**Kick-off: 10-inch FPV quadcopter frame**

A rental firm hires out first-person-view camera drones to film crews and flying schools. Its customers crash them, pull at the leads and pack them badly. The firm wants a bare frame for its own motors and electronics, at 2,000 frames a year. This is a mid-priced product: repair cost matters as much as purchase cost.

**Flight**
- Four 10-inch (254 mm) propellers, at least 25 mm between tips, with equal response in roll and pitch.
- Flying mass 2.2 kg, including a 1.2 kg battery held by 20 mm straps.
- Each motor weighs 115 g, gives 38 N, draws 58 A at full thrust and turns at up to 14,000 rpm. No motor may lift more than 4 mm at full thrust.
- Bare frame no heavier than 320 g. It must fit a case compartment 360 x 360 x 55 mm.

**What it must accept**
- Motors: four M3 screws, 16 to 19 mm between opposite holes, and an 8 mm opening for the shaft end.
- Controllers: M3 on a 30.5 mm square, stacked up to 18 mm high.
- Receiver and video transmitter: M2 on 20 or 25.5 mm squares.
- Camera: 19 mm wide, two M2 screws 4 mm apart in each side, tilted by hand from 0 to 40 degrees.
- Battery: 22.2 V, with an XT90 connector (45 A steady, 90 A peak). Parting it takes up to 80 N, and customers will not support the frame's side of it.
- GPS module 22 x 20 x 6 mm, level, with open sky above, and a receiver T antenna with 3 mm legs.

**Hard use**
- Crash damage at one corner must be repaired at a field table with hex keys, while the controllers and the other three motors stay in place.
- The same spare must fit any corner.
- Screws must stay tight under constant vibration.

Processes and suppliers are open.

---

## What sizes the frame

Three loads matter:

- **Thrust:** 38 N upward at each motor.
- **Battery at full throttle:** 4 x 38 N / 2.2 kg = 69 m/s², so 1.2 kg presses down with 83 N.
- **Unplugging:** 80 N upward at the connector.

Crashes have no defined load, so the answer to them is quick repair.

Equal roll and pitch response calls for a square of rotors. A 25 mm tip gap needs 279 mm between axes. I take a 402 mm diagonal: 402/√2 = 284.3 mm between axes, which leaves a 30.3 mm gap. The arm tips then span about 320 mm each way, inside the 360 mm compartment.

## Four loose arms in a clamped hub

| Choice | Alternative | Why it loses |
|---|---|---|
| Four separate arms | One X-shaped plate | One broken arm scraps a 320 mm plate and means stripping the whole craft |
| Flat arm, 14 x 6 mm | Tube, 16 mm outside, 14 mm inside | About five times stiffer (1,331 against 252 mm⁴), but needs a root clamp and a motor seat on every arm |
| 6 mm thick | 5 mm thick | Motor lift grows by (6/5)³, from 2.8 to 4.8 mm, over the limit |
| Connector fixed to the deck | Connector on a loose lead | Customers would pull on the solder joints |

The arm roots lie between a short bottom plate and a long middle plate, each 3 mm thick. The middle plate is also the floor of the electronics bay. Eight standoffs carry a 2 mm top plate, which holds the battery.

## The arm under full thrust

The M4 arm bolt sits 51.5 mm from the centre, so the lever is 201 - 51.5 = 149.5 mm and the moment is 5,680 N mm. Beside the 4.2 mm hole, 9.8 mm of width remains: 5,680 / (9.8 x 6²/6) = 97 MPa, against 700 MPa for woven T700 plate.

With E = 60 GPa, the lift is 38 x 149.5³ / (3 x 60,000 x 252) = 2.8 mm if clamping starts at the bolt. It is 2.3 mm if clamping starts at the hub's edge, 60.5 mm out. Give in the hub comes on top.

If the arm bears on the tip of the middle plate's lobe, 38 x 191 / 50.5 = 144 N acts 9 mm outside the bolt. The nut's 6 mm hole leaves 8 mm of width there: 1,300 / (8 x 3²/6) = 108 MPa, against 550 MPa.

With about 0.14 kg at its end, the arm rings at an estimated 54 Hz, or 3,240 rpm. Hover is near 14,000 x √(5.4/38) = 5,300 rpm, so the rotors cross the resonance at spin-up and at low throttle. This stays open: the vibration there must be measured before release, and the controller's idle speed set above the resonance if the rotors can't dwell in it.

## Changing an arm without touching the stack

Each arm is held by its M4 bolt and by the M3 screw that also holds a standoff. The controller screw and a 3 mm locating pin pass through 3.3 mm slots that are open toward the centre. Two screws come out, the controller screw is slackened half a turn (0.25 mm), and the arm slides out along its own length.

The hole pattern is mirrored from corner to corner. The arm is flat and has no countersinks, so turning it over makes one piece fit all four corners.

## Deck, battery and connector

The worst place for the battery load is 19 mm into the 66 mm rear span, where 14.4 mm of plate remains beside an arrow-shaped window: (83 x 19 x 47/66) / (14.4 x 2²/6) = 117 MPa. Unplugging bends the plate beside the connector, where 11.3 mm remains: (80 x 12 x 54/66) / (11.3 x 2²/6) = about 105 MPa. The plate is good for 550 MPa.

The centre and rear waists each have about 21 mm of straight edge, so two 20 mm straps lie flat; in a 17 mm waist, a strap would ride up the edge. At the front, the camera plates leave only about 18 mm free under the deck, so that waist stays empty.

Four motors at full thrust would draw 232 A through a 90 A connector. The speed controller must therefore be limited to 90 A in all, and draws above 45 A must stay brief. Thrust goes roughly with current to the power 2/3, which leaves about 81 N, or 3.7 times the flying weight. Customers will not watch the current, so the firm's controller is to be set to fall back to 45 A by itself, after a time taken from the connector's data; that leaves 51 N, or 2.4 times the weight. Whether the firm's controller can do this is still to be checked; if it can't, its limit is 45 A from the start. A sheet in the box gives the firm these settings.

## A nose that tilts and a tail that sees the sky

Two upright 2 mm plates hold silicone inserts, 19 mm apart. The camera turns on its lower screws, while the upper ones run in arcs of 22 degrees each way about a 20 degree lean. The plates are 25.04 mm tall between shoulders and the standoffs 25 mm, so the front screws clamp the plates. The 0.04 mm asks for close control of both pieces.

Carbon blocks radio, so the GPS module and antenna sit behind the top plate in a flexible TPU mount. It grips the rear standoffs and is trapped under the top plate.

## How each piece is made

| Piece | Count | Material | Process and what it asks |
|---|---|---|---|
| Arm | 4 | T700 plate, woven, 6 mm | Drilled and routed, fibres along its length |
| Bottom and middle plates | 1 each | T700 plate, quasi-isotropic, 3 mm | Drilled and routed; 1.5 mm radii in outline notches |
| Top plate | 1 | The same, 2 mm | Drilled and routed |
| Camera plate | 2 | The same, 2 mm | Routed; relieved corners at the tabs |
| Camera insert | 2 | Silicone | Moulded; the lip strips out of the cavity |
| Standoff | 8 | Aluminium 6061-T6 | Turned, knurled, tapped, anodised |
| Tail mount | 1 | TPU | Injection moulded; draft and one slide |

Routing needs no dedicated tool, and changes stay cheap at 2,000 sets. The tail mount's hollow shape repays a mould at that number.

## Bought parts and wiring

The XT90 panel connector, screws, press nuts and grooved pins are bought, as are two cable ties for the antenna, which go loose in the box. The ties and the sheet of settings aren't in the parts list yet. The M3 and M4 screws have locking patches; the connector's two screws have nylon-insert nuts.

The frame carries no wiring. The connector's solder cups open toward the nose, so the battery leads leave level. The cups end 9.5 mm above the floor and the leads run 8 mm above it, which limits the height of a transmitter beneath the leads.

## Assembly

1. Press the pins into the bottom plate and the nuts into the middle plate.
2. Join the plates with the controller screws, left half a turn slack.
3. Slide in and bolt each arm, then tighten the controller screws.
4. Fit the standoffs, camera plates with inserts, and tail mount.
5. Fit the connector to the top plate, lower the plate and drive its eight screws.

## Check against the brief

| Target | Verdict |
|---|---|
| Tip gap 25 mm | Met: 30.3 mm |
| Equal roll and pitch | Met in geometry: square rotor layout, 142 mm from each motor to either axis. The lengthwise battery makes the inertias differ; they have to be worked out, and the controller tuned for each axis |
| Case 360 x 360 x 55 mm | Met: about 320 x 320 x 45.5 mm |
| Mass 320 g | Estimated 275 g; to be weighed |
| Motor lift 4 mm | 2.8 mm calculated for the arm; whole hub to be tested |
| Battery and 20 mm straps | Plate stress 117 MPa; straps met: the centre and rear waists have about 21 mm each |
| Unplugging, 80 N | Plate stress 105 MPa; joint to be tested |
| Connector current | Met only with the 90 A limit and the fall-back to 45 A, or with 45 A throughout; full thrust on all four motors together is not available |
| Motor, controller and M2 patterns | Met: motor slots span 16 to 19 mm round an 8 mm opening, the controller holes form a 30.5 mm square, and slots at front and rear take both M2 squares. The middle plate is 32 mm wide in front, as 29 mm would leave only 0.65 mm beside the 25.5 mm square's holes |
| 18 mm stack | Met: screws stand 23 mm above the floor |
| Camera tilt 0 to 40 degrees | The slots give 44 degrees; room for the camera's body, and grip, to be tested |
| GPS and antenna | Seats met: the level GPS slot is 22.3 x 6.3 mm inside its mouth and about 20.3 mm long, and the antenna tubes have a 3 mm bore; reception to be tested |
| Arm change | Met: two frame screws out, one slackened; the motor is unscrewed from the arm, so its leads can stay soldered |
| One spare arm | Met: one piece serves all four corners, turned over at two |
| Screws stay tight | To be tested |
| Mid-priced | Not costed; the frame and a spare arm must both be priced at 2,000 frames a year |

Two more places need care. The controller screws end 2 mm below the top plate, and their tips could wear through a strap that passed over them and drop the battery. The centre waist therefore lies at the hub's centre, where 30.5 - 3 = 27.5 mm is free between the screws. The ends of the antenna tubes reach 7 mm under the rear propeller discs. Their tops are only 10.5 mm above the arms, so they stay below the blades, but a loose antenna leg might not. Once the antenna is in, one of the cable ties from the box must be pulled tight round each tube, with its head turned down and its tail cut off, as the tail could reach the blades too. The sheet in the box says so.

design.py (build123d, millimetres) builds the pieces and their assembly, and ends with product, the parts list, where each made piece names the folder of its shop programs. Its other words: bodies: what moves as one, the first standing still; joins: how the copies of a body hold; joints: a tree, each at 0 in the pose drawn; cables: drawn only; order: each copy with the way it comes from, and how far; show: about six seconds of the product at work; carries: the load of its use; yearly: how many are made in a year; spec: the ratings, loads, sizes and flows of such a product; tools: tool points with their payload.

FILE: design.py
"""10-inch true-X FPV quadcopter frame, open version. The nose points to -x; the frame stands on its four arm bolts."""
import math

from build123d import *


# Layers
WHEELBASE = 402
BOTTOM_T = 3
ARM_T = 6
MIDDLE_T = 3
TOP_T = 2
CAMERA_T = 2
STANDOFF_L = 25
BOLT_HEAD_H = 4
BOTTOM_Z = BOLT_HEAD_H
ARM_Z = BOTTOM_Z + BOTTOM_T
MIDDLE_Z = ARM_Z + ARM_T
FLOOR_Z = MIDDLE_Z + MIDDLE_T
TOP_Z = FLOOR_Z + STANDOFF_L
DECK_Z = TOP_Z + TOP_T

# Routed corners and holes
CORNER_R = 0.8
NOTCH_R = 1.5
WINDOW_R = 1.1
LEAD_IN = 0.3
PLAY = 0.3  # between a routed edge and what it fits
M2_CLEAR = 2.2
M2_5_CLEAR = 2.7
M3_CLEAR = 3.2
M4_CLEAR = 4.2

# Hub
ARM_ANGLE = 45
ARM_W = 14
BOLT_R = 51.5
LOBE_R = 60.5
LOBE_CHAMFER = 1.5
LOBE_ROOT_R = 47.5
HUB_X = 37
HUB_Y = 27
HUB_FLAT = 2
SHOULDER_Y = 17
HUB_END_X = 26
HUB_WINDOW = 16
STACK_PITCH = 30.5  # standard controller stack, M3
PIN_X, PIN_Y = 8, 21
PIN_D = 3  # ISO 8745 grooved pin, and its drilled seat in the bottom plate
PIN_RIDGE_D, PIN_RIDGE_ARC = 3.25, 30
ROOT_SLOT_W = PIN_D + PLAY
ROOT_R = 10
ROOT_FINGER_R = 13

# Motor pad, measured along the arm from the motor's axis
MOTOR_R = WHEELBASE / 2
PAD_EDGE = [(-11.5, ARM_W / 2), (-8, 10.2), (-5.5, 10.2), (-3.7, 12), (3.2, 12), (5, 10.2), (7, 10.2), (9, 9.4), (11.5, 10.2), (17.3, 7.5), (18.5, 5.2), (21.5, 3.7)]
MOTOR_SLOT_ANGLE = 45
MOTOR_CIRCLES = (16, 19)  # standard M3 motor patterns, between opposite holes
SHAFT_RELIEF_D = 8  # standard 3115 motor: the opening under its shaft's turning end and clip
TIP_HOLE_AT, TIP_HOLE_D = 19, 2

# Standoffs
FRONT_X, FRONT_Y = -92, 16.5
CENTRE_X, CENTRE_Y = 31, 18
REAR_X, REAR_Y = 97, 15.25
STANDOFF_D = 5
STANDOFF_PLAIN = 2.5
STANDOFF_EDGE = 0.1  # leaves a seat of 10 mm2 on the plates, 100 MPa at the M3 screws' 0.6 N m
STANDOFF_THREAD_L = 10
M3_CORE_D = 2.5

# Press nuts: thread, flange diameter and height, shank diameter and length. The shank's knurl cuts its way into the hole.
ARM_NUT_HOLE_D, STACK_NUT_HOLE_D = 6, 4.2
ARM_NUT = (4, 9.5, 2, ARM_NUT_HOLE_D, 2.5)
STACK_NUT = (3, 5.5, 1.5, STACK_NUT_HOLE_D, 1.5)
KNURL_H, KNURL_TEETH = 0.2, 12
STACK_NUT_SINK_D, STACK_NUT_SINK = 5.8, 1.2

# Middle plate: one side, from the nose to the hub and from the hub to the tail
MIDDLE_NOSE = [(-94, 4.5), (-102, 9), (-102, 15), (-93.5, 20), (-88.5, 20), (-83, 14.5), (-77.5, 14.5), (-75.5, 16), (-HUB_X, 16)]
MIDDLE_TAIL = [(HUB_X, 16.5), (45.5, 16.5), (48, 14), (67.5, 14), (72, 18.5), (98.5, 18.5), (101, 16), (101, 12), (REAR_X, 8)]
FRONT_BAY_X, REAR_BAY_X = -58, 58
BAY_PITCHES = (20, 25.5)  # standard M2 patterns of receivers and video transmitters
TIE_X, TIE_Y = -80, 11  # holes for a cable tie, clear of the front bay's slots
FRONT_VENT = [(-75, 4), (-73, 6.5), (-68, 6.5), (-66, 4.7), (-44, 4.7), (-41, 2), (-73, 2)]
REAR_VENT_X, REAR_VENT_Y, REAR_VENT_L, REAR_VENT_W = 55, 4.2, 21, 5.5

# Top plate: one side, from the nose to the rear ear
TOP_EDGE = [(-91.5, 2.5), (-96, 7.5), (-96, 18), (-94, 20), (-89.5, 20), (-85, 15.5), (-57, 15.5), (-51, 21.5), (-13.25, 21.5), (-11.25, 20), (11.25, 20), (13.25, 21.5),
            (32, 21.5), (36.5, 17), (39.5, 17), (42.5, 14), (65, 14), (70, 19)]
EAR_R = 3.75
TOP_END_X = 93
WINDOW_W = 8.5
WINDOW_PAIRS_X, WINDOW_PAIR_Y, WINDOW_L = (-29.5, 22.5), 7.2, 14
WINDOW_SINGLES = [(-2.5, 15), (60.5, 16.5)]
CHEVRON = [(36, 0), (42, 6.8), (50.5, 6.8), (53, 4.8), (50, 2), (44, 2), (42, 0)]
GILL = [(-79, 5.3), (-76.5, 6.5), (-74.5, 4.6), (-60.5, 4.6), (-57.5, 2), (-75.5, 2)]

# Camera plates, measured back and up from the foot of the front standoffs
CAMERA_PINCH = 0.04  # taller than the standoffs, so that the front screws clamp the shoulders
CAMERA_H = STANDOFF_L + CAMERA_PINCH
CAMERA_FRONT = [(-6, CAMERA_H), (-14.5, 22.5), (-19.5, 10), (-19, 8), (-13, 4.5), (-10, 0)]
CAMERA_BACK = [(4, 0), (5, 10), (6.5, 14), (16, 23), (16, CAMERA_H)]
CAMERA_WINDOWS = [[(-3, 17.5), (1, 11), (4.5, 18), (1.5, 20.5)], [(-8.5, 3), (-1, 2.5), (-2.5, 10)]]
CAMERA_SLIT, CAMERA_SLIT_W = [(-15.8, 9.8), (-14.9, 14)], 2.4
CAMERA_CORNER_R = 0.4
TAB_L = 6.5
TAB_PLAY = 0.05  # the slots are finished to the gauged sheet
TOP_TAB_X = 9
LOW_TAB_X = -3
TAB_RELIEF_R = 1

# Camera inserts: a teardrop round three centres
CAMERA_W = 19  # standard micro camera
INSERT_X, INSERT_Z = -8.2, 15.5
INSERT_LEAN = 20
INSERT_SPREAD, INSERT_DROP = 1.7, 5.4
INSERT_LIP_R, INSERT_LIP_T = 2.75, 0.6
INSERT_FLANGE_R, INSERT_FLANGE_T = 3.5, 1
INSERT_SEAT_R, INSERT_GRIP = 2.25, 0.1
INSERT_HOLE_D, INSERT_HOLE_DROP = 2, 5
CAMERA_SCREW_PITCH = 4  # between the two M2 holes in the camera's side
INSERT_SWING = 22  # each way from the lean: the camera tilts 0 to 40 degrees, with 2 to spare
CAMERA_Y = CAMERA_W / 2 + INSERT_FLANGE_T

# Battery plug: standard XT90, panel mount
PLUG_X = 85
PLUG_FLANGE_W, PLUG_FLANGE_L, PLUG_FLANGE_T, PLUG_FLANGE_R = 12.5, 38, 2.5, 2
PLUG_EDGE_R = 1
PLUG_BODY = (10.4, 21)
PLUG_MOUTH = (8.4, 19)
PLUG_KEY = 2.8
PLUG_H, PLUG_DEPTH = 15.5, 12.5
PLUG_SCREW_Y = 15  # leaves room for a socket on the nut, beside the plug's body
CONTACT_PITCH, CONTACT_D, CONTACT_SET_BACK, CONTACT_SLIT = 11, 4.5, 1, 0.5
CUP_D, CUP_L, CUP_WALL = 5.5, 4.5, 0.5
CUP_OPEN_L = 3.5  # takes the 3.2 mm core of a 10 AWG lead from the front

# Tail mount, measured back and up from the foot of the rear standoffs
DRAFT, SEAT_DRAFT = 1, 0.6
TAIL_WALL = 2
SLEEVE_BORE = 5.2  # at its mouth; it narrows upward and grips the standoff's upper end, so that it goes on by hand
TONGUE_X, TONGUE_W = TOP_END_X + PLAY - REAR_X, 22
ROOF_Z = STANDOFF_L + TOP_T
HOOD_W, HOOD_Z = 34, 10.5
HOOD_FRONT_X, HOOD_CORNER_X, HOOD_ROOF_X, HOOD_END_X = 1, 8, 11.5, 13.5
HOOD_ROOF_W, HOOD_END_Z, HOOD_BEVEL = 22, 22.5, 1
POD_END_X, POD_W, POD_BEVEL = 24, 27, 1
POD_TOP_W, POD_TOP_Z, POD_EAVE_Z = 14, 22.5, 19.5
POD_HEEL = (12.5, 6)
CLIP_Y, CLIP_SLIT_W, CLIP_SLIT_L = 5.5, 1.5, 5
NOTCH_Z, NOTCH_W = 15.5, 3
TUBE_X, TUBE_Z, TUBE_R, TUBE_SPAN = 7.5, 4.5, 3.5, 54
NECK_W = 8  # hangs each tube on the hood's side
TUBE_BORE, TUBE_SLIT_W, TUBE_MOUTH_W = 3, 2, 2.8  # open below, for the 3 mm legs of a T antenna
GPS_W, GPS_L, GPS_H = 22, 20, 6  # standard BN-220 module, lying level with its patch to the sky
GPS_Z = HOOD_Z + TAIL_WALL
BARB_H = 1.2
ROOM_W, POD_CEILING_Z = 18, 20
CHEEK_X, CHEEK_Y = 4, 10.3
BULKHEAD_W, BULKHEAD_T = 25, 2.5
BULKHEAD_X = POD_END_X - TAIL_WALL - GPS_L - PLAY / 2
DOOR = [(0, 9), (3.5, 8.5), (4.5, 4.5), (17, 4)]  # heights and half widths: passes the antenna's stem and the module's JST SH plug

# Bought screws: thread, length
ARM_BOLT = (4, 14)
STACK_SCREW = (3, 35)
ROOT_SCREW = (3, 20)
BUTTON_SCREW = (3, 8)
PLUG_SCREW = (2.5, 8)
PLUG_SCREW_HEAD_D = 5.6
PITCH = {2.5: 0.45, 3: 0.5, 4: 0.7}

STANDING, HANGING = (Align.CENTER, Align.CENTER, Align.MIN), (Align.CENTER, Align.CENTER, Align.MAX)
LEAN = math.tan(math.radians(DRAFT))
SIN, COS = math.sin(math.radians(ARM_ANGLE)), math.cos(math.radians(ARM_ANGLE))


def on_hub(along, across):
    """A point of the rear right arm, in the frame's x and y."""
    return along * COS - across * SIN, along * SIN + across * COS


def on_arm(x, y):
    """A point of the frame, along and across the rear right arm."""
    return x * COS + y * SIN, y * COS - x * SIN


def pair(x, y):
    return [(x, y), (x, -y)]


def four(x, y):
    return [(x, y), (-x, y), (-x, -y), (x, -y)]


def both_sides(side):
    return side + [(x, -y) for x, y in side[::-1] if y]


def other_side(points):
    return [(x, -y) for x, y in points]


def other_end(points):
    return [(-x, y) for x, y in points[::-1]]


BOLTS = four(*on_hub(BOLT_R, 0))
STACK = four(STACK_PITCH / 2, STACK_PITCH / 2)
PINS = four(PIN_X, PIN_Y)
CENTRE_POSTS = four(CENTRE_X, CENTRE_Y)
END_POSTS = pair(FRONT_X, FRONT_Y) + pair(REAR_X, REAR_Y)
POSTS = CENTRE_POSTS + END_POSTS
PLUG_SCREWS = pair(PLUG_X, PLUG_SCREW_Y)
TIES = pair(TIE_X, TIE_Y)
LOBE_HEEL = (HUB_X, HUB_X - ARM_W / 2 / SIN)
LOBE = [(HUB_FLAT, HUB_Y), on_hub(LOBE_ROOT_R, ARM_W / 2), on_hub(LOBE_R - LOBE_CHAMFER, ARM_W / 2), on_hub(LOBE_R, ARM_W / 2 - LOBE_CHAMFER),
        on_hub(LOBE_R, LOBE_CHAMFER - ARM_W / 2), on_hub(LOBE_R - LOBE_CHAMFER, -ARM_W / 2), LOBE_HEEL]


def rounded(points, outer_r, inner_r):
    """A polygon whose outward corners have one radius and whose inward corners have another."""
    corners = list(zip(points[-1:] + points[:-1], points, points[1:] + points[:1]))
    if sum(a[0] * b[1] - b[0] * a[1] for a, b, _ in corners) < 0:
        return rounded(points[::-1], outer_r, inner_r)
    with BuildSketch() as sketch:
        Polygon(*points, align=None)
        for radius, way in ((outer_r, 1), (inner_r, -1)):
            at = [b for a, b, c in corners if way * ((b[0] - a[0]) * (c[1] - b[1]) - (b[1] - a[1]) * (c[0] - b[0])) > 1e-6]
            if radius and at:
                fillet([v for v in sketch.vertices() if any(math.dist((v.X, v.Y), p) < 1e-4 for p in at)], radius)
    return sketch.sketch


def outline(points):
    return rounded(points, CORNER_R, NOTCH_R)


def window(points):
    return rounded(points, WINDOW_R, CORNER_R)


def pointed_window(length, width):
    return window(both_sides([(-length / 2, 0), (width / 2 - length / 2, width / 2), (length / 2 - width / 2, width / 2), (length / 2, 0)]))


def slot(start, end, width):
    with BuildSketch() as sketch:
        SlotCenterPoint(((start[0] + end[0]) / 2, (start[1] + end[1]) / 2), end, width)
    return sketch.sketch


def tab_slots(x):
    """The two slots that fit the camera plates' tabs, relieved at their corners so that the tabs bear on flat ends."""
    length, width = TAB_L + TAB_PLAY, CAMERA_T + TAB_PLAY
    with BuildSketch() as sketch:
        with Locations(*pair(FRONT_X + x, CAMERA_Y + CAMERA_T / 2)):
            Rectangle(length, width)
            with GridLocations(length - 2 * TAB_RELIEF_R, width, 2, 2):
                Circle(TAB_RELIEF_R)
    return sketch.sketch


def teardrop(radius):
    """The insert's outline, with the middle of its wide end at the origin."""
    with BuildSketch() as sketch:
        Polygon((INSERT_SPREAD, 0), (-INSERT_SPREAD, 0), (0, -INSERT_DROP), align=None)
        offset(amount=radius)
    return sketch.sketch


def keyed(width, length, key, radius):
    """The XT outline: square at one end, chamfered at the other."""
    x, y = width / 2, length / 2
    return rounded([(x, -y), (x, y - key), (x - key, y), (key - x, y), (-x, y - key), (-x, -y)], radius, 0)


def rims(part, z, centres, diameter):
    """The round edges of holes at height z."""
    return [e for e in part.edges().filter_by(GeomType.CIRCLE)
            if abs(e.radius - diameter / 2) < 1e-4 and any((e.arc_center - Vector(x, y, z)).length < 1e-4 for x, y in centres)]


def make_arm():
    """Lies along x from the hub's centre. Two screws hold the root; its open slots let it slide out past pin and stack screw."""
    pin, stack = on_arm(PIN_X, PIN_Y), on_arm(*STACK[0])
    shoulder = on_arm(HUB_X, SHOULDER_Y)
    gap = PLAY / 2 / SIN
    pad = [(MOTOR_R + x, y) for x, y in PAD_EDGE]

    def open_slot(at, upper_mouth):
        half = ROOT_SLOT_W / 2
        return [(upper_mouth, at[1] + half), (at[0] + half, at[1] + half), (at[0] + half, at[1] - half), (ROOT_R, at[1] - half)]

    root = [on_arm(HUB_FLAT, HUB_Y), on_arm(PLAY / 2, HUB_Y), (ROOT_FINGER_R, ROOT_FINGER_R - gap),
            *open_slot(pin, ROOT_FINGER_R), *open_slot(stack, ROOT_R),
            (ROOT_R, gap - ROOT_R), (gap - shoulder[1], shoulder[1]), shoulder, on_arm(*LOBE_HEEL)]
    with BuildPart() as arm:
        with BuildSketch():
            add(outline(root + other_side(pad) + pad[::-1] + [(LOBE_ROOT_R, ARM_W / 2)]))
            with Locations((MOTOR_R, 0)):
                Circle(SHAFT_RELIEF_D / 2, mode=Mode.SUBTRACT)
                with PolarLocations(sum(MOTOR_CIRCLES) / 4, 4, start_angle=MOTOR_SLOT_ANGLE):
                    SlotCenterToCenter((MOTOR_CIRCLES[1] - MOTOR_CIRCLES[0]) / 2, M3_CLEAR, mode=Mode.SUBTRACT)
        extrude(amount=ARM_T)
        with Locations((BOLT_R, 0)):
            Hole(M4_CLEAR / 2)
        with Locations(on_arm(CENTRE_X, CENTRE_Y)):
            Hole(M3_CLEAR / 2)
        with Locations((MOTOR_R + TIP_HOLE_AT, 0)):
            Hole(TIP_HOLE_D / 2)
    return arm.part


def make_bottom_plate():
    """Clamps the arm roots from below and carries the locating pins. Its chamfered face is the frame's underside."""
    rear = LOBE + [(HUB_X, SHOULDER_Y), (HUB_END_X, SHOULDER_Y - (HUB_X - HUB_END_X))]
    with BuildPart() as plate:
        with BuildSketch():
            add(outline(both_sides(other_end(rear) + rear)))
            RectangleRounded(HUB_WINDOW, HUB_WINDOW, 2 * NOTCH_R, rotation=ARM_ANGLE, mode=Mode.SUBTRACT)
        extrude(amount=BOTTOM_T)
        with Locations(*BOLTS):
            Hole(M4_CLEAR / 2)
        with Locations(*CENTRE_POSTS, *STACK):
            Hole(M3_CLEAR / 2)
        with Locations(*PINS):
            Hole(PIN_D / 2)
        chamfer(rims(plate, BOTTOM_T, PINS, PIN_D), LEAD_IN)
    return plate.part


def make_middle_plate():
    """The floor of the body, with a lobe over each arm."""
    near, far = (pitch / 2 for pitch in BAY_PITCHES)
    with BuildPart() as plate:
        with BuildSketch():
            add(outline(both_sides(MIDDLE_NOSE + other_end(LOBE) + LOBE + MIDDLE_TAIL)))
            for vent in (FRONT_VENT, other_side(FRONT_VENT)):
                add(window(vent), mode=Mode.SUBTRACT)
            rear_vent = pointed_window(REAR_VENT_L, REAR_VENT_W)
            with Locations(*pair(REAR_VENT_X, REAR_VENT_Y)):
                add(rear_vent, mode=Mode.SUBTRACT)
            for bay in (FRONT_BAY_X, REAR_BAY_X):
                for x, y in four(1, 1):
                    add(slot((bay + x * near, y * near), (bay + x * far, y * far), M2_CLEAR), mode=Mode.SUBTRACT)
            add(tab_slots(LOW_TAB_X), mode=Mode.SUBTRACT)
        extrude(amount=MIDDLE_T)
        with Locations(*POSTS, *PINS):
            Hole(M3_CLEAR / 2)
        with Locations(*TIES):
            Hole(M2_CLEAR / 2)
        with Locations(*BOLTS):
            Hole(ARM_NUT_HOLE_D / 2)
        with Locations(*[(x, y, MIDDLE_T) for x, y in STACK]):
            CounterBoreHole(STACK_NUT_HOLE_D / 2, STACK_NUT_SINK_D / 2, STACK_NUT_SINK)
        chamfer(rims(plate, MIDDLE_T, BOLTS, ARM_NUT_HOLE_D) + rims(plate, MIDDLE_T, STACK, STACK_NUT_SINK_D), LEAD_IN)
    return plate.part


def make_top_plate():
    """Closes the body and carries the battery; the straps lie in its waists."""
    ear = [(REAR_X + EAR_R, REAR_Y + EAR_R), (REAR_X + EAR_R, REAR_Y - EAR_R), (TOP_END_X, REAR_Y - EAR_R)]
    with BuildPart() as plate:
        with BuildSketch():
            add(outline(both_sides(TOP_EDGE + ear)))
            split(bisect_by=Plane.YZ.offset(REAR_X), keep=Keep.BOTTOM)
            with Locations(*pair(REAR_X, REAR_Y)):
                Circle(EAR_R)
            paired = pointed_window(WINDOW_L, WINDOW_W)
            with Locations(*[at for x in WINDOW_PAIRS_X for at in pair(x, WINDOW_PAIR_Y)]):
                add(paired, mode=Mode.SUBTRACT)
            for x, length in WINDOW_SINGLES:
                add(Pos(x, 0) * pointed_window(length, WINDOW_W), mode=Mode.SUBTRACT)
            for points in (both_sides(CHEVRON), GILL, other_side(GILL)):
                add(window(points), mode=Mode.SUBTRACT)
            add(tab_slots(TOP_TAB_X), mode=Mode.SUBTRACT)
            add(Pos(PLUG_X, 0) * keyed(PLUG_BODY[0] + PLAY, PLUG_BODY[1] + PLAY, PLUG_KEY, WINDOW_R), mode=Mode.SUBTRACT)  # XT90 body
        extrude(amount=TOP_T)
        with Locations(*POSTS):
            Hole(M3_CLEAR / 2)
        with Locations(*PLUG_SCREWS):
            Hole(M2_5_CLEAR / 2)
    return plate.part


def make_camera_plate():
    """Lies flat; its y is upright in the frame. One tab stands in the middle plate, one in the top plate."""
    def tab(x, shoulder, tip, way):
        a, b = x - way * TAB_L / 2, x + way * TAB_L / 2
        return [(a, shoulder), (a, tip), (b, tip), (b, shoulder)]

    low = tab(LOW_TAB_X, 0, LEAD_IN - MIDDLE_T, 1)
    top = tab(TOP_TAB_X, CAMERA_H, ROOF_Z, -1)
    with BuildPart() as plate:
        with BuildSketch():
            add(rounded(CAMERA_FRONT + low + CAMERA_BACK + top, CAMERA_CORNER_R, 0))
            with Locations((LOW_TAB_X, 0), (TOP_TAB_X, CAMERA_H)):
                with GridLocations(TAB_L + 2 * TAB_RELIEF_R, 0, 2, 1):
                    Circle(TAB_RELIEF_R, mode=Mode.SUBTRACT)
            for points in CAMERA_WINDOWS:
                add(window(points), mode=Mode.SUBTRACT)
            add(slot(*CAMERA_SLIT, CAMERA_SLIT_W), mode=Mode.SUBTRACT)
            add(Pos(INSERT_X, INSERT_Z) * Rot(0, 0, -INSERT_LEAN) * teardrop(INSERT_SEAT_R), mode=Mode.SUBTRACT)
        extrude(amount=CAMERA_T)
    return plate.part


def make_camera_insert():
    """A silicone button: the flange bears on the camera's side, the lip snaps through the plate."""
    with BuildPart() as insert:
        extrude(teardrop(INSERT_FLANGE_R), amount=-INSERT_FLANGE_T)
        extrude(teardrop(INSERT_SEAT_R + INSERT_GRIP), amount=CAMERA_T)
        extrude(Pos(0, 0, CAMERA_T) * teardrop(INSERT_LIP_R), amount=INSERT_LIP_T)
        chamfer(insert.faces().sort_by(Axis.Z)[-1].edges(), LEAD_IN)
        with BuildSketch():  # the camera turns on its lower M2 screw; the upper one runs in the arc
            with BuildLine(mode=Mode.PRIVATE) as swing:
                CenterArc((0, -INSERT_HOLE_DROP), CAMERA_SCREW_PITCH, 90 - INSERT_SWING, 2 * INSERT_SWING)
            SlotArc(swing.edge(), INSERT_HOLE_D)
            with Locations((0, -INSERT_HOLE_DROP)):
                Circle(INSERT_HOLE_D / 2)
        extrude(amount=2 * CAMERA_T, both=True, mode=Mode.SUBTRACT)
    return insert.part


def make_standoff():
    """Knurled between its plain ends, tapped M3 from both."""
    r, thread, core = STANDOFF_D / 2, BUTTON_SCREW[0] / 2, M3_CORE_D / 2
    half = [(core, STANDOFF_THREAD_L), (thread, STANDOFF_THREAD_L), (thread, 0), (r - STANDOFF_EDGE, 0), (r, STANDOFF_EDGE)]
    with BuildPart() as standoff:
        with BuildSketch(Plane.XZ):
            Polygon(*half, *[(x, STANDOFF_L - z) for x, z in half[::-1]], align=None)
        revolve(axis=Axis.Z)
    return standoff.part


def tapered(x0, x1, width, z0, z1, y=0):
    """A block that narrows by the mould's draft from z0 toward z1."""
    with BuildPart() as block:
        with BuildSketch(Plane.XY.offset(z0)):
            with Locations(((x0 + x1) / 2, y)):
                Rectangle(x1 - x0, width)
        extrude(amount=z1 - z0)
        draft(block.faces() - block.faces().filter_by(Axis.Z), Plane((0, 0, z0), z_dir=(0, 0, z1 - z0)), DRAFT)
    return block.part


def across(points, width):
    """An outline in x and z, drawn across the body."""
    with BuildPart() as prism:
        with BuildSketch(Plane.XZ):
            Polygon(*points, align=None)
        extrude(amount=width / 2, both=True)
    return prism.part


def along(side, x0, x1):
    """An outline of heights and half widths, drawn along the body."""
    with BuildPart() as prism:
        with BuildSketch(Plane.YZ.offset(x0)):
            Polygon(*[(y, z) for z, y in both_sides(side)], align=None)
        extrude(amount=x1 - x0, dir=(1, 0, 0))
    return prism.part


def hood_facet(way):
    """The plane that cuts off one rear corner of the hood."""
    side = Vector(HOOD_CORNER_X, way * HOOD_W / 2, ROOF_Z)
    roof = Vector(HOOD_ROOF_X, way * HOOD_ROOF_W / 2, ROOF_Z)
    end = Vector(HOOD_END_X, way * HOOD_W / 2, HOOD_END_Z)
    return Plane(side, z_dir=(roof - side).cross(end - side) * way)


def hood_hem():
    """The lower edge of the hood's side, from the sleeve round the tube's neck to the pod."""
    return [(TUBE_X - NECK_W / 2, HOOD_Z), (TUBE_X - TUBE_R, TUBE_Z), (TUBE_X + TUBE_R, TUBE_Z), (TUBE_X + NECK_W / 2, HOOD_Z), (HOOD_END_X, GPS_Z)]


def hood_rooms():
    """Core the hood out from below: the gap between the tubes, and a pocket in each cheek."""
    inside = HOOD_W / 2 - TAIL_WALL
    with BuildPart() as rooms:
        for way in (1, -1):
            add(tapered(CHEEK_X, HOOD_ROOF_X, inside - CHEEK_Y, 0, STANDOFF_L, way * (inside + CHEEK_Y) / 2))
            split(bisect_by=hood_facet(way).offset(-TAIL_WALL), keep=Keep.BOTTOM)
        add(tapered(0, HOOD_END_X, 2 * inside, 0, HOOD_Z))
    return rooms.part


def pod_rooms():
    """Core hood and pod out from below, round the two shelves of the GPS slot. Their rear face is the barb's catch."""
    end = POD_END_X - TAIL_WALL + (GPS_Z + GPS_H) * LEAN
    with BuildPart() as rooms:
        add(tapered(0, HOOD_ROOF_X, ROOM_W, 0, STANDOFF_L))
        add(tapered(0, end, ROOM_W, 0, POD_CEILING_Z))
        add(tapered(0, end, POD_W - 2 * TAIL_WALL, 0, HOOD_Z))
    return rooms.part


def tail_hood():
    """The shell behind the top plate, with its rear corners cut to facets and a hexagonal tube under each side."""
    with BuildPart() as hood:
        add(tapered(0, HOOD_END_X, HOOD_W, TUBE_Z, ROOF_Z))
        chamfer(hood.faces().sort_by(Axis.X)[-1].edges().sort_by(Axis.Z)[1:3], HOOD_BEVEL)
        side = [(HOOD_FRONT_X, HOOD_Z), *hood_hem(), (HOOD_END_X, STANDOFF_L), (HOOD_ROOF_X, ROOF_Z), (HOOD_FRONT_X, ROOF_Z)]
        add(across(side, TUBE_SPAN), mode=Mode.INTERSECT)
        for way in (1, -1):
            split(bisect_by=hood_facet(way), keep=Keep.BOTTOM)
        with BuildSketch(Plane.XZ):
            with Locations((TUBE_X, TUBE_Z)):
                RegularPolygon(TUBE_R, 6)
        extrude(amount=TUBE_SPAN / 2, both=True)
        add(hood_rooms(), mode=Mode.SUBTRACT)
    return hood.part


def tail_pod():
    """The GPS module's house: a hipped roof, and skirts that fall toward the rear."""
    half = POD_W / 2
    with BuildPart() as pod:
        add(along([(0, half - GPS_Z * LEAN), (GPS_Z, half), (POD_EAVE_Z, half - (POD_EAVE_Z - GPS_Z) * LEAN), (POD_TOP_Z, POD_TOP_W / 2)], HOOD_ROOF_X, POD_END_X))
        chamfer([e for e in pod.faces().sort_by(Axis.X)[-1].edges() if abs(e.center().Y) > half - POD_BEVEL], POD_BEVEL)
        add(across([(HOOD_ROOF_X, 0), (HOOD_ROOF_X, HOOD_Z), POD_HEEL, (POD_END_X - POD_BEVEL, 0)], POD_W), mode=Mode.SUBTRACT)
    return pod.part


def gps_slot():
    """Opens to the rear with a lead-in, and narrows until it wedges the module's front end."""
    with BuildPart() as room:
        for x, extra in ((POD_END_X, 3 * PLAY), (POD_END_X - LEAD_IN, PLAY), (HOOD_FRONT_X, PLAY - 2 * (POD_END_X - HOOD_FRONT_X) * math.tan(math.radians(SEAT_DRAFT)))):
            with BuildSketch(Plane.YZ.offset(x)):
                with Locations((0, GPS_Z + GPS_H / 2)):
                    Rectangle(GPS_W + extra, GPS_H + extra)
        loft(ruled=True)
    return room.part


def pod_notches():
    """A notch in each side of the slot's mouth, for a fingernail."""
    return across([(POD_END_X, NOTCH_Z - NOTCH_W / 2), (POD_END_X, NOTCH_Z + NOTCH_W / 2), (POD_END_X - TAIL_WALL, NOTCH_Z)], HOOD_W)


def clip_barb():
    """Hangs from the pod's clip behind the GPS module; its ramp faces the slot's mouth."""
    catch, tip = POD_END_X - TAIL_WALL, GPS_Z + GPS_H - BARB_H
    return across([(catch - LEAD_IN, POD_CEILING_Z), (catch - LEAD_IN, tip), (catch + LEAD_IN, tip), (POD_END_X, GPS_Z + GPS_H), (POD_END_X, POD_CEILING_Z)], 2 * CLIP_Y)


def antenna_channel():
    """The tubes' bore, and the flared slit through which the T antenna snaps up into it."""
    with BuildPart() as channel:
        with BuildSketch(Plane.XZ):
            with Locations((TUBE_X, TUBE_Z)):
                Circle(TUBE_BORE / 2)
                Polygon(*[(x, z) for z, x in both_sides([(-TUBE_R, TUBE_MOUTH_W / 2), (-TUBE_BORE / 2, TUBE_SLIT_W / 2), (0, TUBE_SLIT_W / 2)])], align=None)
        extrude(amount=TUBE_SPAN / 2, both=True)
    return channel.part


def make_tail_mount():
    """Sleeved over the rear standoffs, it stands on its bulkhead under the top plate. The GPS module slides into the pod like a drawer."""
    posts = pair(0, REAR_Y)
    sleeve_l = STANDOFF_L - HOOD_Z
    taper = sleeve_l * math.tan(math.radians(SEAT_DRAFT))
    with BuildPart() as mount:
        add(tail_hood())
        add(tail_pod())
        add(gps_slot(), mode=Mode.SUBTRACT)
        add(clip_barb())
        add(pod_rooms(), mode=Mode.SUBTRACT)
        for x, y in pair(POD_END_X, CLIP_Y):  # the slits that free the pod's clip
            add(tapered(x - CLIP_SLIT_L, x + CLIP_SLIT_L, CLIP_SLIT_W, POD_TOP_Z, NOTCH_Z, y), mode=Mode.SUBTRACT)
        add(pod_notches(), mode=Mode.SUBTRACT)
        add(antenna_channel(), mode=Mode.SUBTRACT)
        add(tapered(BULKHEAD_X - BULKHEAD_T, BULKHEAD_X, BULKHEAD_W, STANDOFF_L, 0))
        add(along(DOOR, TONGUE_X, BULKHEAD_X), mode=Mode.SUBTRACT)
        with BuildSketch(Plane.XY.offset(STANDOFF_L)) as tongue:
            Rectangle(-2 * TONGUE_X, TONGUE_W)
            chamfer(tongue.vertices().group_by(Axis.X)[0], HOOD_BEVEL)
        extrude(amount=TOP_T)
        with BuildSketch(Plane.XY.offset(STANDOFF_L)):  # room for the top plate's ears
            with Locations(*posts):
                Circle(EAR_R + PLAY)
        extrude(amount=TOP_T, mode=Mode.SUBTRACT)
        with Locations(*[(x, y, HOOD_Z) for x, y in posts]):
            Cone(EAR_R - taper, EAR_R, sleeve_l, align=STANDING)
            Cone(SLEEVE_BORE / 2, SLEEVE_BORE / 2 - taper, sleeve_l, align=STANDING, mode=Mode.SUBTRACT)
        chamfer(rims(mount, HOOD_Z, posts, SLEEVE_BORE), LEAD_IN)
    return mount.part


def make_battery_plug():
    """The housing of an XT90 panel plug; its flange lies on z = 0."""
    with BuildPart() as plug:
        with BuildSketch():
            RectangleRounded(PLUG_FLANGE_W, PLUG_FLANGE_L, PLUG_FLANGE_R)
        extrude(amount=PLUG_FLANGE_T)
        fillet(plug.faces().sort_by(Axis.Z)[-1].edges(), PLUG_EDGE_R)
        extrude(keyed(*PLUG_BODY, PLUG_KEY, WINDOW_R), amount=PLUG_FLANGE_T - PLUG_H)
        extrude(Pos(0, 0, PLUG_FLANGE_T) * keyed(*PLUG_MOUTH, PLUG_KEY, CORNER_R), amount=-PLUG_DEPTH, mode=Mode.SUBTRACT)
        with Locations(*[(x, y, PLUG_FLANGE_T) for x, y in pair(0, PLUG_SCREW_Y)]):
            CounterSinkHole(M2_5_CLEAR / 2, PLUG_SCREW_HEAD_D / 2, counter_sink_angle=90)
        with Locations(*pair(0, CONTACT_PITCH / 2)):
            Hole(CONTACT_D / 2)
    return plug.part


def make_plug_contact():
    """A slit XT90 pin; the shoulder of its solder cup lies on z = 0. The cup is half open toward the nose, so its lead leaves level, without a bend."""
    with BuildPart() as contact:
        Cylinder(CONTACT_D / 2, PLUG_H - CONTACT_SET_BACK, align=STANDING)
        fillet(contact.edges().sort_by(Axis.Z)[-1], CONTACT_D / 4)
        with Locations((0, 0, PLUG_H - CONTACT_SET_BACK)):
            for angle in (0, 90):
                Box(CUP_D, CONTACT_SLIT, PLUG_DEPTH, rotation=(0, 0, angle), mode=Mode.SUBTRACT)
        Cylinder(CUP_D / 2, CUP_L, align=HANGING)
        with Locations((0, 0, -CUP_WALL)):
            Cylinder(CUP_D / 2 - CUP_WALL, CUP_L, align=HANGING, mode=Mode.SUBTRACT)
        with Locations((-CUP_D / 2, 0, -CUP_L)):
            Box(CUP_D, CUP_D, CUP_OPEN_L, align=STANDING, mode=Mode.SUBTRACT)
    return contact.part


def press_nut(thread, flange_d, flange_h, shank_d, shank_l):
    """The flange stands on z = 0, the knurled shank points down."""
    with BuildPart() as nut:
        Cylinder(flange_d / 2, flange_h, align=STANDING)
        fillet(nut.edges().sort_by(Axis.Z)[-1], flange_h / 3)
        Cylinder(shank_d / 2, shank_l, align=HANGING)
        chamfer(nut.edges().sort_by(Axis.Z)[0], LEAD_IN)
        with BuildSketch():
            with PolarLocations(shank_d / 2, KNURL_TEETH):
                RegularPolygon(KNURL_H, 4)
        extrude(amount=LEAD_IN - shank_l)
        Hole(thread / 2)
        chamfer(rims(nut, flange_h, [(0, 0)], thread), flange_h / 4)
    return nut.part


def socket_screw(thread, length, head, key, socket_depth):
    """head: its outline (radius, z) from the shank outward and up."""
    tip = 0.12 * thread
    with BuildPart() as screw:
        with BuildSketch(Plane.XZ):
            Polygon((0, -length), (thread / 2 - tip, -length), (thread / 2, tip - length), *head, (0, head[-1][1]), align=None)
        revolve(axis=Axis.Z)
        with BuildSketch(Plane.XY.offset(head[-1][1])):
            RegularPolygon(key / 2, 6, major_radius=False)
        extrude(amount=-socket_depth, mode=Mode.SUBTRACT)
    return screw.part


def cap_screw(thread, length):
    """ISO 4762"""
    r, key = {3: (2.75, 2.5), 4: (3.5, 3)}[thread]
    return socket_screw(thread, length, [(thread / 2, 0), (r, 0), (r, 0.9 * thread), (r - 0.1 * thread, thread)], key, thread / 2)


def make_button_screw():
    """ISO 7380 M3"""
    thread, length = BUTTON_SCREW
    with BuildPart() as screw:
        with BuildSketch(Plane.XZ):
            with BuildLine():
                Polyline((1.3, 1.65), (0, 1.65), (0, -length), (1.15, -length), (thread / 2, 0.35 - length), (thread / 2, 0), (2.85, 0), (2.85, 0.3))
                RadiusArc((2.85, 0.3), (1.3, 1.65), -3.2)
            make_face()
        revolve(axis=Axis.Z)
        with BuildSketch(Plane.XY.offset(1.65)):
            RegularPolygon(1, 6, major_radius=False)
        extrude(amount=-1.1, mode=Mode.SUBTRACT)
    return screw.part


def make_plug_screw():
    """ISO 10642 M2.5"""
    thread, length = PLUG_SCREW
    return socket_screw(thread, length, [(thread / 2, (thread - PLUG_SCREW_HEAD_D) / 2), (PLUG_SCREW_HEAD_D / 2, 0)], 1.5, 1.1)


def make_plug_nut():
    """ISO 10511 M2.5"""
    with BuildPart() as nut:
        with BuildSketch(Plane.XZ):
            Polygon((0, 0), (2.5, 0), (2.9, 0.3), (2.9, 1.7), (2.5, 2), (2.35, 2), (2, 2.75), (0, 2.75), align=None)
        revolve(axis=Axis.Z)
        with BuildSketch():
            RegularPolygon(2.5, 6, major_radius=False)
        extrude(amount=2.75, mode=Mode.INTERSECT)
        Hole(PLUG_SCREW[0] / 2)
    return nut.part


def make_root_pin():
    """ISO 8745: three ridges rise along its lower half and bite into the bottom plate."""
    length = FLOOR_Z - BOTTOM_Z
    with BuildPart() as ridge:
        with BuildSketch(Plane.XZ):
            Polygon((PIN_D / 4, 0), (PIN_RIDGE_D / 2, 0), (PIN_D / 2, length / 2), align=None)
        revolve(axis=Axis.Z, revolution_arc=PIN_RIDGE_ARC)
    with BuildPart() as pin:
        Cylinder(PIN_D / 2, length, align=STANDING)
        chamfer(pin.edges().sort_by(Axis.Z)[-1], LEAD_IN)
        with PolarLocations(0, 3):
            add(ridge.part)
    return pin.part

if __name__ == "__main__":
    arm, standoff, camera_plate, insert = make_arm(), make_standoff(), make_camera_plate(), make_camera_insert()
    arm_nut, stack_nut, pin, contact = press_nut(*ARM_NUT), press_nut(*STACK_NUT), make_root_pin(), make_plug_contact()
    arm_bolt, stack_screw, root_screw = cap_screw(*ARM_BOLT), cap_screw(*STACK_SCREW), cap_screw(*ROOT_SCREW)
    button_screw, plug_screw, plug_nut = make_button_screw(), make_plug_screw(), make_plug_nut()
    over = Rot(180, 0, 0)
    assembly = Compound(children=[
        Location((0, 0, ARM_Z)) * over * make_bottom_plate(),  # Bottom plate-1
        Location((0, 0, ARM_Z), (0, 0, ARM_ANGLE)) * arm,  # Arm-1
        Location((0, 0, MIDDLE_Z), (0, 0, 180 - ARM_ANGLE)) * over * arm,  # Arm-2
        Location((0, 0, ARM_Z), (0, 0, 180 + ARM_ANGLE)) * arm,  # Arm-3
        Location((0, 0, MIDDLE_Z), (0, 0, -ARM_ANGLE)) * over * arm,  # Arm-4
        Location((0, 0, MIDDLE_Z)) * make_middle_plate(),  # Middle plate-1
        Location((0, 0, TOP_Z)) * make_top_plate(),  # Top plate-1
        *[Location((x, y, FLOOR_Z)) * standoff for x, y in POSTS],  # Standoff
        Location((FRONT_X, -CAMERA_Y, FLOOR_Z), (90, 0, 0)) * camera_plate,  # Camera plate-1
        Location((FRONT_X, CAMERA_Y + CAMERA_T, FLOOR_Z), (90, 0, 0)) * camera_plate,  # Camera plate-2
        Location((FRONT_X + INSERT_X, -CAMERA_Y, FLOOR_Z + INSERT_Z), (90, 0, -INSERT_LEAN)) * insert,  # Camera insert-1
        Location((FRONT_X + INSERT_X, CAMERA_Y, FLOOR_Z + INSERT_Z), (90, 0, -INSERT_LEAN)) * Rot(0, 180, 0) * insert,  # Camera insert-2
        Location((REAR_X, 0, FLOOR_Z)) * make_tail_mount(),  # Tail mount-1
        Location((PLUG_X, 0, DECK_Z)) * make_battery_plug(),  # Battery plug-1
        *[Location((x, y, DECK_Z + PLUG_FLANGE_T - PLUG_H)) * contact for x, y in pair(PLUG_X, CONTACT_PITCH / 2)],  # Plug contact
        *[Location((x, y, DECK_Z + PLUG_FLANGE_T)) * plug_screw for x, y in PLUG_SCREWS],  # Plug screw
        *[Location((x, y, TOP_Z)) * over * plug_nut for x, y in PLUG_SCREWS],  # Plug nut
        *[Location((x, y, BOTTOM_Z)) * pin for x, y in PINS],  # Root pin
        *[Location((x, y, FLOOR_Z)) * arm_nut for x, y in BOLTS],  # Arm nut
        *[Location((x, y, FLOOR_Z - STACK_NUT_SINK)) * stack_nut for x, y in STACK],  # Stack nut
        *[Location((x, y, BOTTOM_Z)) * over * arm_bolt for x, y in BOLTS],  # Arm bolt
        *[Location((x, y, BOTTOM_Z)) * over * stack_screw for x, y in STACK],  # Stack screw
        *[Location((x, y, BOTTOM_Z)) * over * root_screw for x, y in CENTRE_POSTS],  # Root screw
        *[Location((x, y, MIDDLE_Z)) * over * button_screw for x, y in END_POSTS],  # End screw
        *[Location((x, y, DECK_Z)) * button_screw for x, y in POSTS],  # Top screw
    ])


def copies(name, count):
    return [f"{name}-{k + 1}" for k in range(count)]


def thread(male, d, start, end):
    return {"male": male, "d": d, "pitch": PITCH[d], "from": [0, 0, start], "to": [0, 0, end]}


def nut_thread(size):
    return [thread(False, size[0], size[2], -size[4])]


def turns_out(size):
    """Degrees of unscrewing that draw a screw's tip down clear of the arm."""
    return 360 * (math.ceil((size[1] - BOTTOM_T) / PITCH[size[0]]) + 1)


def arm_change(k):
    """An arm is changed by hand: its bolt and its root screw come out, its stack screw is slackened, and it slides off along its own length."""
    bolt, screw, stack, arm = (f"{CORNERS[k]} {part}" for part in MOVING)
    by_hand = {"on": "frame", "comes_out": True, "lifted": True}
    return [
        {"name": bolt, "moves": bolt, "type": "screw", "at": [*BOLTS[k], BOTTOM_Z], "axis": DOWN, "pitch": PITCH[ARM_BOLT[0]], "range": [0, BOLT_OUT], **by_hand},
        {"name": screw, "moves": screw, "type": "screw", "at": [*CENTRE_POSTS[k], BOTTOM_Z], "axis": DOWN, "pitch": PITCH[ROOT_SCREW[0]], "range": [0, SCREW_OUT], **by_hand},
        {"name": stack, "moves": stack, "type": "screw", "at": [*STACK[k], BOTTOM_Z], "axis": DOWN, "pitch": PITCH[STACK_SCREW[0]], "range": [0, turns_out(STACK_SCREW)], **by_hand},
        {"name": arm, "moves": arm, "type": "slide", "at": [*BOLTS[k], ARM_Z + ARM_T / 2], "axis": [*four(COS, SIN)[k], 0], "range": [0, ARM_OUT], **by_hand,
         "after": {bolt: BOLT_OUT, screw: SCREW_OUT, stack: SLACKEN}, "holds_by": [f"Arm bolt-{k + 1}", f"Arm-{k + 1}"]},
    ]


CORNERS = ["rear right", "front right", "front left", "rear left"]
BOLT_OUT, SCREW_OUT, ARM_OUT = turns_out(ARM_BOLT), turns_out(ROOT_SCREW), LOBE_R - ROOT_R + ARM_T
SLACKEN = 180
MOVING = {"bolt": "Arm bolt", "screw": "Root screw", "stack screw": "Stack screw", "arm": "Arm"}
THRUST = 38  # newtons, a 3115 motor with a 10-inch propeller at full throttle
PLUG_PULL = 80  # newtons, to part an XT90
BATTERY_KG, FLYING_KG = 1.2, 2.2
UP, DOWN = [0, 0, 1], [0, 0, -1]
# The sheet that is ordered for the routed pieces. Full thrust gives 97 MPa at an arm's bolt hole and lifts its motor 2.3 to 2.8 mm; the arm rings at 54 Hz.
ARM_SHEET = "T700 carbon fibre plate, woven 0/90, 60 GPa and 700 MPa in bending"
PLATE_SHEET = "T700 carbon fibre plate, quasi-isotropic, 45 GPa and 550 MPa in bending"
LAMINATE = "phenolic laminate"
CARBON = {"material": LAMINATE, "stock": PLATE_SHEET, "finish": "#262628 plastic"}
NUT_STEEL = "free-cutting steel 11SMnPb30"
XT90 = "XT90E-M panel-mount battery plug, 45 A, 90 A peak"
STANDOFF_THREADS = [thread(False, BUTTON_SCREW[0], 0, STANDOFF_THREAD_L), thread(False, BUTTON_SCREW[0], STANDOFF_L, STANDOFF_L - STANDOFF_THREAD_L)]

product = {
    "name": "10-inch true-X FPV quadcopter frame",
    "yearly": 2000,
    "pieces": {
        "Arm": {"folder": "arm", **CARBON, "stock": ARM_SHEET},
        "Bottom plate": {"folder": "bottom_plate", **CARBON},
        "Middle plate": {"folder": "middle_plate", **CARBON},
        "Top plate": {"folder": "top_plate", **CARBON},
        "Camera plate": {"folder": "camera_plate", **CARBON},
        "Camera insert": {"folder": "camera_insert", "material": "silicone", "finish": "#19d2e6 plastic"},
        "Standoff": {"folder": "standoff", "material": "aluminium 6061-T6", "finish": "black anodise", "threads": STANDOFF_THREADS},
        "Tail mount": {"folder": "tail_mount", "material": "TPU", "finish": "black plastic"},
        "Battery plug": {"bought": XT90, "material": "PA6", "finish": "black plastic", "grams": 3},
        "Plug contact": {"bought": XT90, "material": "brass C360", "finish": "nickel", "grams": 2.5},
        "Plug screw": {"bought": "ISO10642 M2.5x8", "finish": "stainless steel"},
        "Plug nut": {"bought": "ISO10511 M2.5", "finish": "blackened steel"},
        "Root pin": {"bought": "grooved pin 3 x 12, half-length taper grooves, ISO 8745", "material": "stainless steel 303", "finish": "stainless steel", "grams": 0.7},
        "Arm nut": {"bought": "knurled press nut M4, flange 9.5", "material": NUT_STEEL, "finish": "nickel", "grams": 1.2, "threads": nut_thread(ARM_NUT)},
        "Stack nut": {"bought": "knurled press nut M3, flange 5.5", "material": NUT_STEEL, "finish": "blackened steel", "grams": 0.3, "threads": nut_thread(STACK_NUT)},
        "Arm bolt": {"bought": "ISO4762 M4x14 with locking patch", "finish": "stainless steel"},
        "Stack screw": {"bought": "socket cap screw M3 x 35, threaded to the head, with locking patch", "material": "alloy steel 42CrMo4", "finish": "blackened steel", "grams": 2,
                        "threads": [thread(True, STACK_SCREW[0], 0, -STACK_SCREW[1])]},
        "Root screw": {"bought": "ISO4762 M3x20 with locking patch", "finish": "blackened steel"},
        "End screw": {"bought": "ISO7380 M3x8 with locking patch", "finish": "stainless steel"},
        "Top screw": {"bought": "ISO7380 M3x8 with locking patch", "finish": "stainless steel"},
    },
    "bodies": {"frame": [], **{f"{corner} {part}": [f"{piece}-{k + 1}"] for k, corner in enumerate(CORNERS) for part, piece in MOVING.items()}},
    "joins": [
        *[[pin, "Bottom plate-1", "press"] for pin in copies("Root pin", 4)],
        *[[nut, "Middle plate-1", "press"] for nut in copies("Arm nut", 4) + copies("Stack nut", 4)],
        *[[f"Camera insert-{k}", f"Camera plate-{k}", "snap"] for k in (1, 2)],
        *[["Tail mount-1", f"Standoff-{k}", "press"] for k in (7, 8)],
        *[[contact, "Battery plug-1", "press"] for contact in copies("Plug contact", 2)],
    ],
    # The kit is sold without motors, so it has no drives; its only motion is the change of an arm.
    # The buyer's camera tilts 0 to 40 degrees about its own M2 screws, in the slots of the inserts.
    "joints": [joint for k in range(4) for joint in arm_change(k)],
    "show": [{"move": {f"{c} {part}": turn for c in CORNERS for part, turn in (("bolt", BOLT_OUT), ("screw", SCREW_OUT), ("stack screw", SLACKEN))}, "seconds": 1.5},
             {"move": {f"{c} arm": ARM_OUT for c in CORNERS}, "seconds": 1.5},
             {"move": {f"{c} arm": 0 for c in CORNERS}, "seconds": 1.5},
             {"move": {f"{c} {part}": 0 for c in CORNERS for part in ("bolt", "screw", "stack screw")}, "seconds": 1.5}],
    # One rail: 22.2 V from the buyer's 6-cell pack through the battery plug, 45 A steady and 90 A peak. A hover takes about 15 A.
    # The buyer's speed controller is set to 90 A in all, which lifts 3.7 times the flying weight, and to fall back to 45 A by itself; one motor may take its full 58 A in a roll, all four (232 A) may not.
    # Whether it can fall back is still to be checked; if it can't, its limit is 45 A in all from the start.
    # Its two 10 AWG leads are soldered into the cups' open fronts and sleeved, and run forward 8 mm above the floor.
    # The kit has no board, sensor or lead; pulling the plug is the craft's stop.
    "cables": [],
    "order": [
        {"put": ["Bottom plate-1"]},
        {"put": copies("Root pin", 4), "from": DOWN, "travel": 15},
        {"group": "floor", "steps": [
            {"put": ["Middle plate-1"]},
            {"put": copies("Arm nut", 4) + copies("Stack nut", 4), "from": UP, "travel": 10}]},
        {"put": ["@floor"], "from": UP, "travel": 15},
        # The floor is held at the pins' tips until the stack screws carry it. They stay half a turn slack until the last arm is bolted,
        # so that the two plates form a fork that holds each arm as it slides in; pin and stack screw clock it and stop it.
        {"put": copies("Stack screw", 4), "from": DOWN, "travel": 40},
        *[step for k, way in enumerate(four(COS, SIN)) for step in (
            {"put": [f"Arm-{k + 1}"], "from": [*way, 0], "travel": ARM_OUT},
            {"put": [f"Arm bolt-{k + 1}"], "from": DOWN, "travel": 20})],
        *[step for post, screw in zip(copies("Standoff", 8), copies("Root screw", 4) + copies("End screw", 4)) for step in (
            {"put": [post], "from": UP, "travel": 30},
            {"put": [screw], "from": DOWN, "travel": 25})],
        {"group": "left cheek", "steps": [{"put": ["Camera plate-1"]}, {"put": ["Camera insert-1"], "from": [0, 1, 0], "travel": 8}]},
        {"put": ["@left cheek"], "from": UP, "travel": 35},
        {"group": "right cheek", "steps": [{"put": ["Camera plate-2"]}, {"put": ["Camera insert-2"], "from": [0, -1, 0], "travel": 8}]},
        {"put": ["@right cheek"], "from": UP, "travel": 35},
        {"put": ["Tail mount-1"], "from": UP, "travel": 30},
        {"group": "deck", "steps": [
            {"put": ["Top plate-1"]},
            {"put": ["Battery plug-1", *copies("Plug contact", 2)], "from": UP, "travel": 25},
            {"put": copies("Plug screw", 2), "from": UP, "travel": 12},
            {"put": copies("Plug nut", 2), "from": DOWN, "travel": 15}]},
        {"put": ["@deck"], "from": UP, "travel": 25},
        {"put": copies("Top screw", 8), "from": UP, "travel": 12},
    ],
    "tools": [{"on": "Top plate-1", "at": [0, 0, DECK_Z], "payload_kg": BATTERY_KG}],
    "carries": [{"on": ["Top plate-1"], "newtons": round(4 * THRUST * BATTERY_KG / FLYING_KG)}],  # the battery at full throttle
    "spec": {
        "grams": 275,
        "mates": [["Middle plate-1", f"holes {STACK_PITCH}"], ["Arm-1", f"PCD {MOTOR_CIRCLES[1]}"]],
        "loads": [*[{"on": f"Arm-{k + 1}", "newtons": THRUST, "way": UP, "at": [x, y, MIDDLE_Z]} for k, (x, y) in enumerate(four(*on_hub(MOTOR_R, 0)))],
                  {"on": "Battery plug-1", "newtons": PLUG_PULL, "way": UP, "at": [PLUG_X, 0, DECK_Z]}],
    },
}
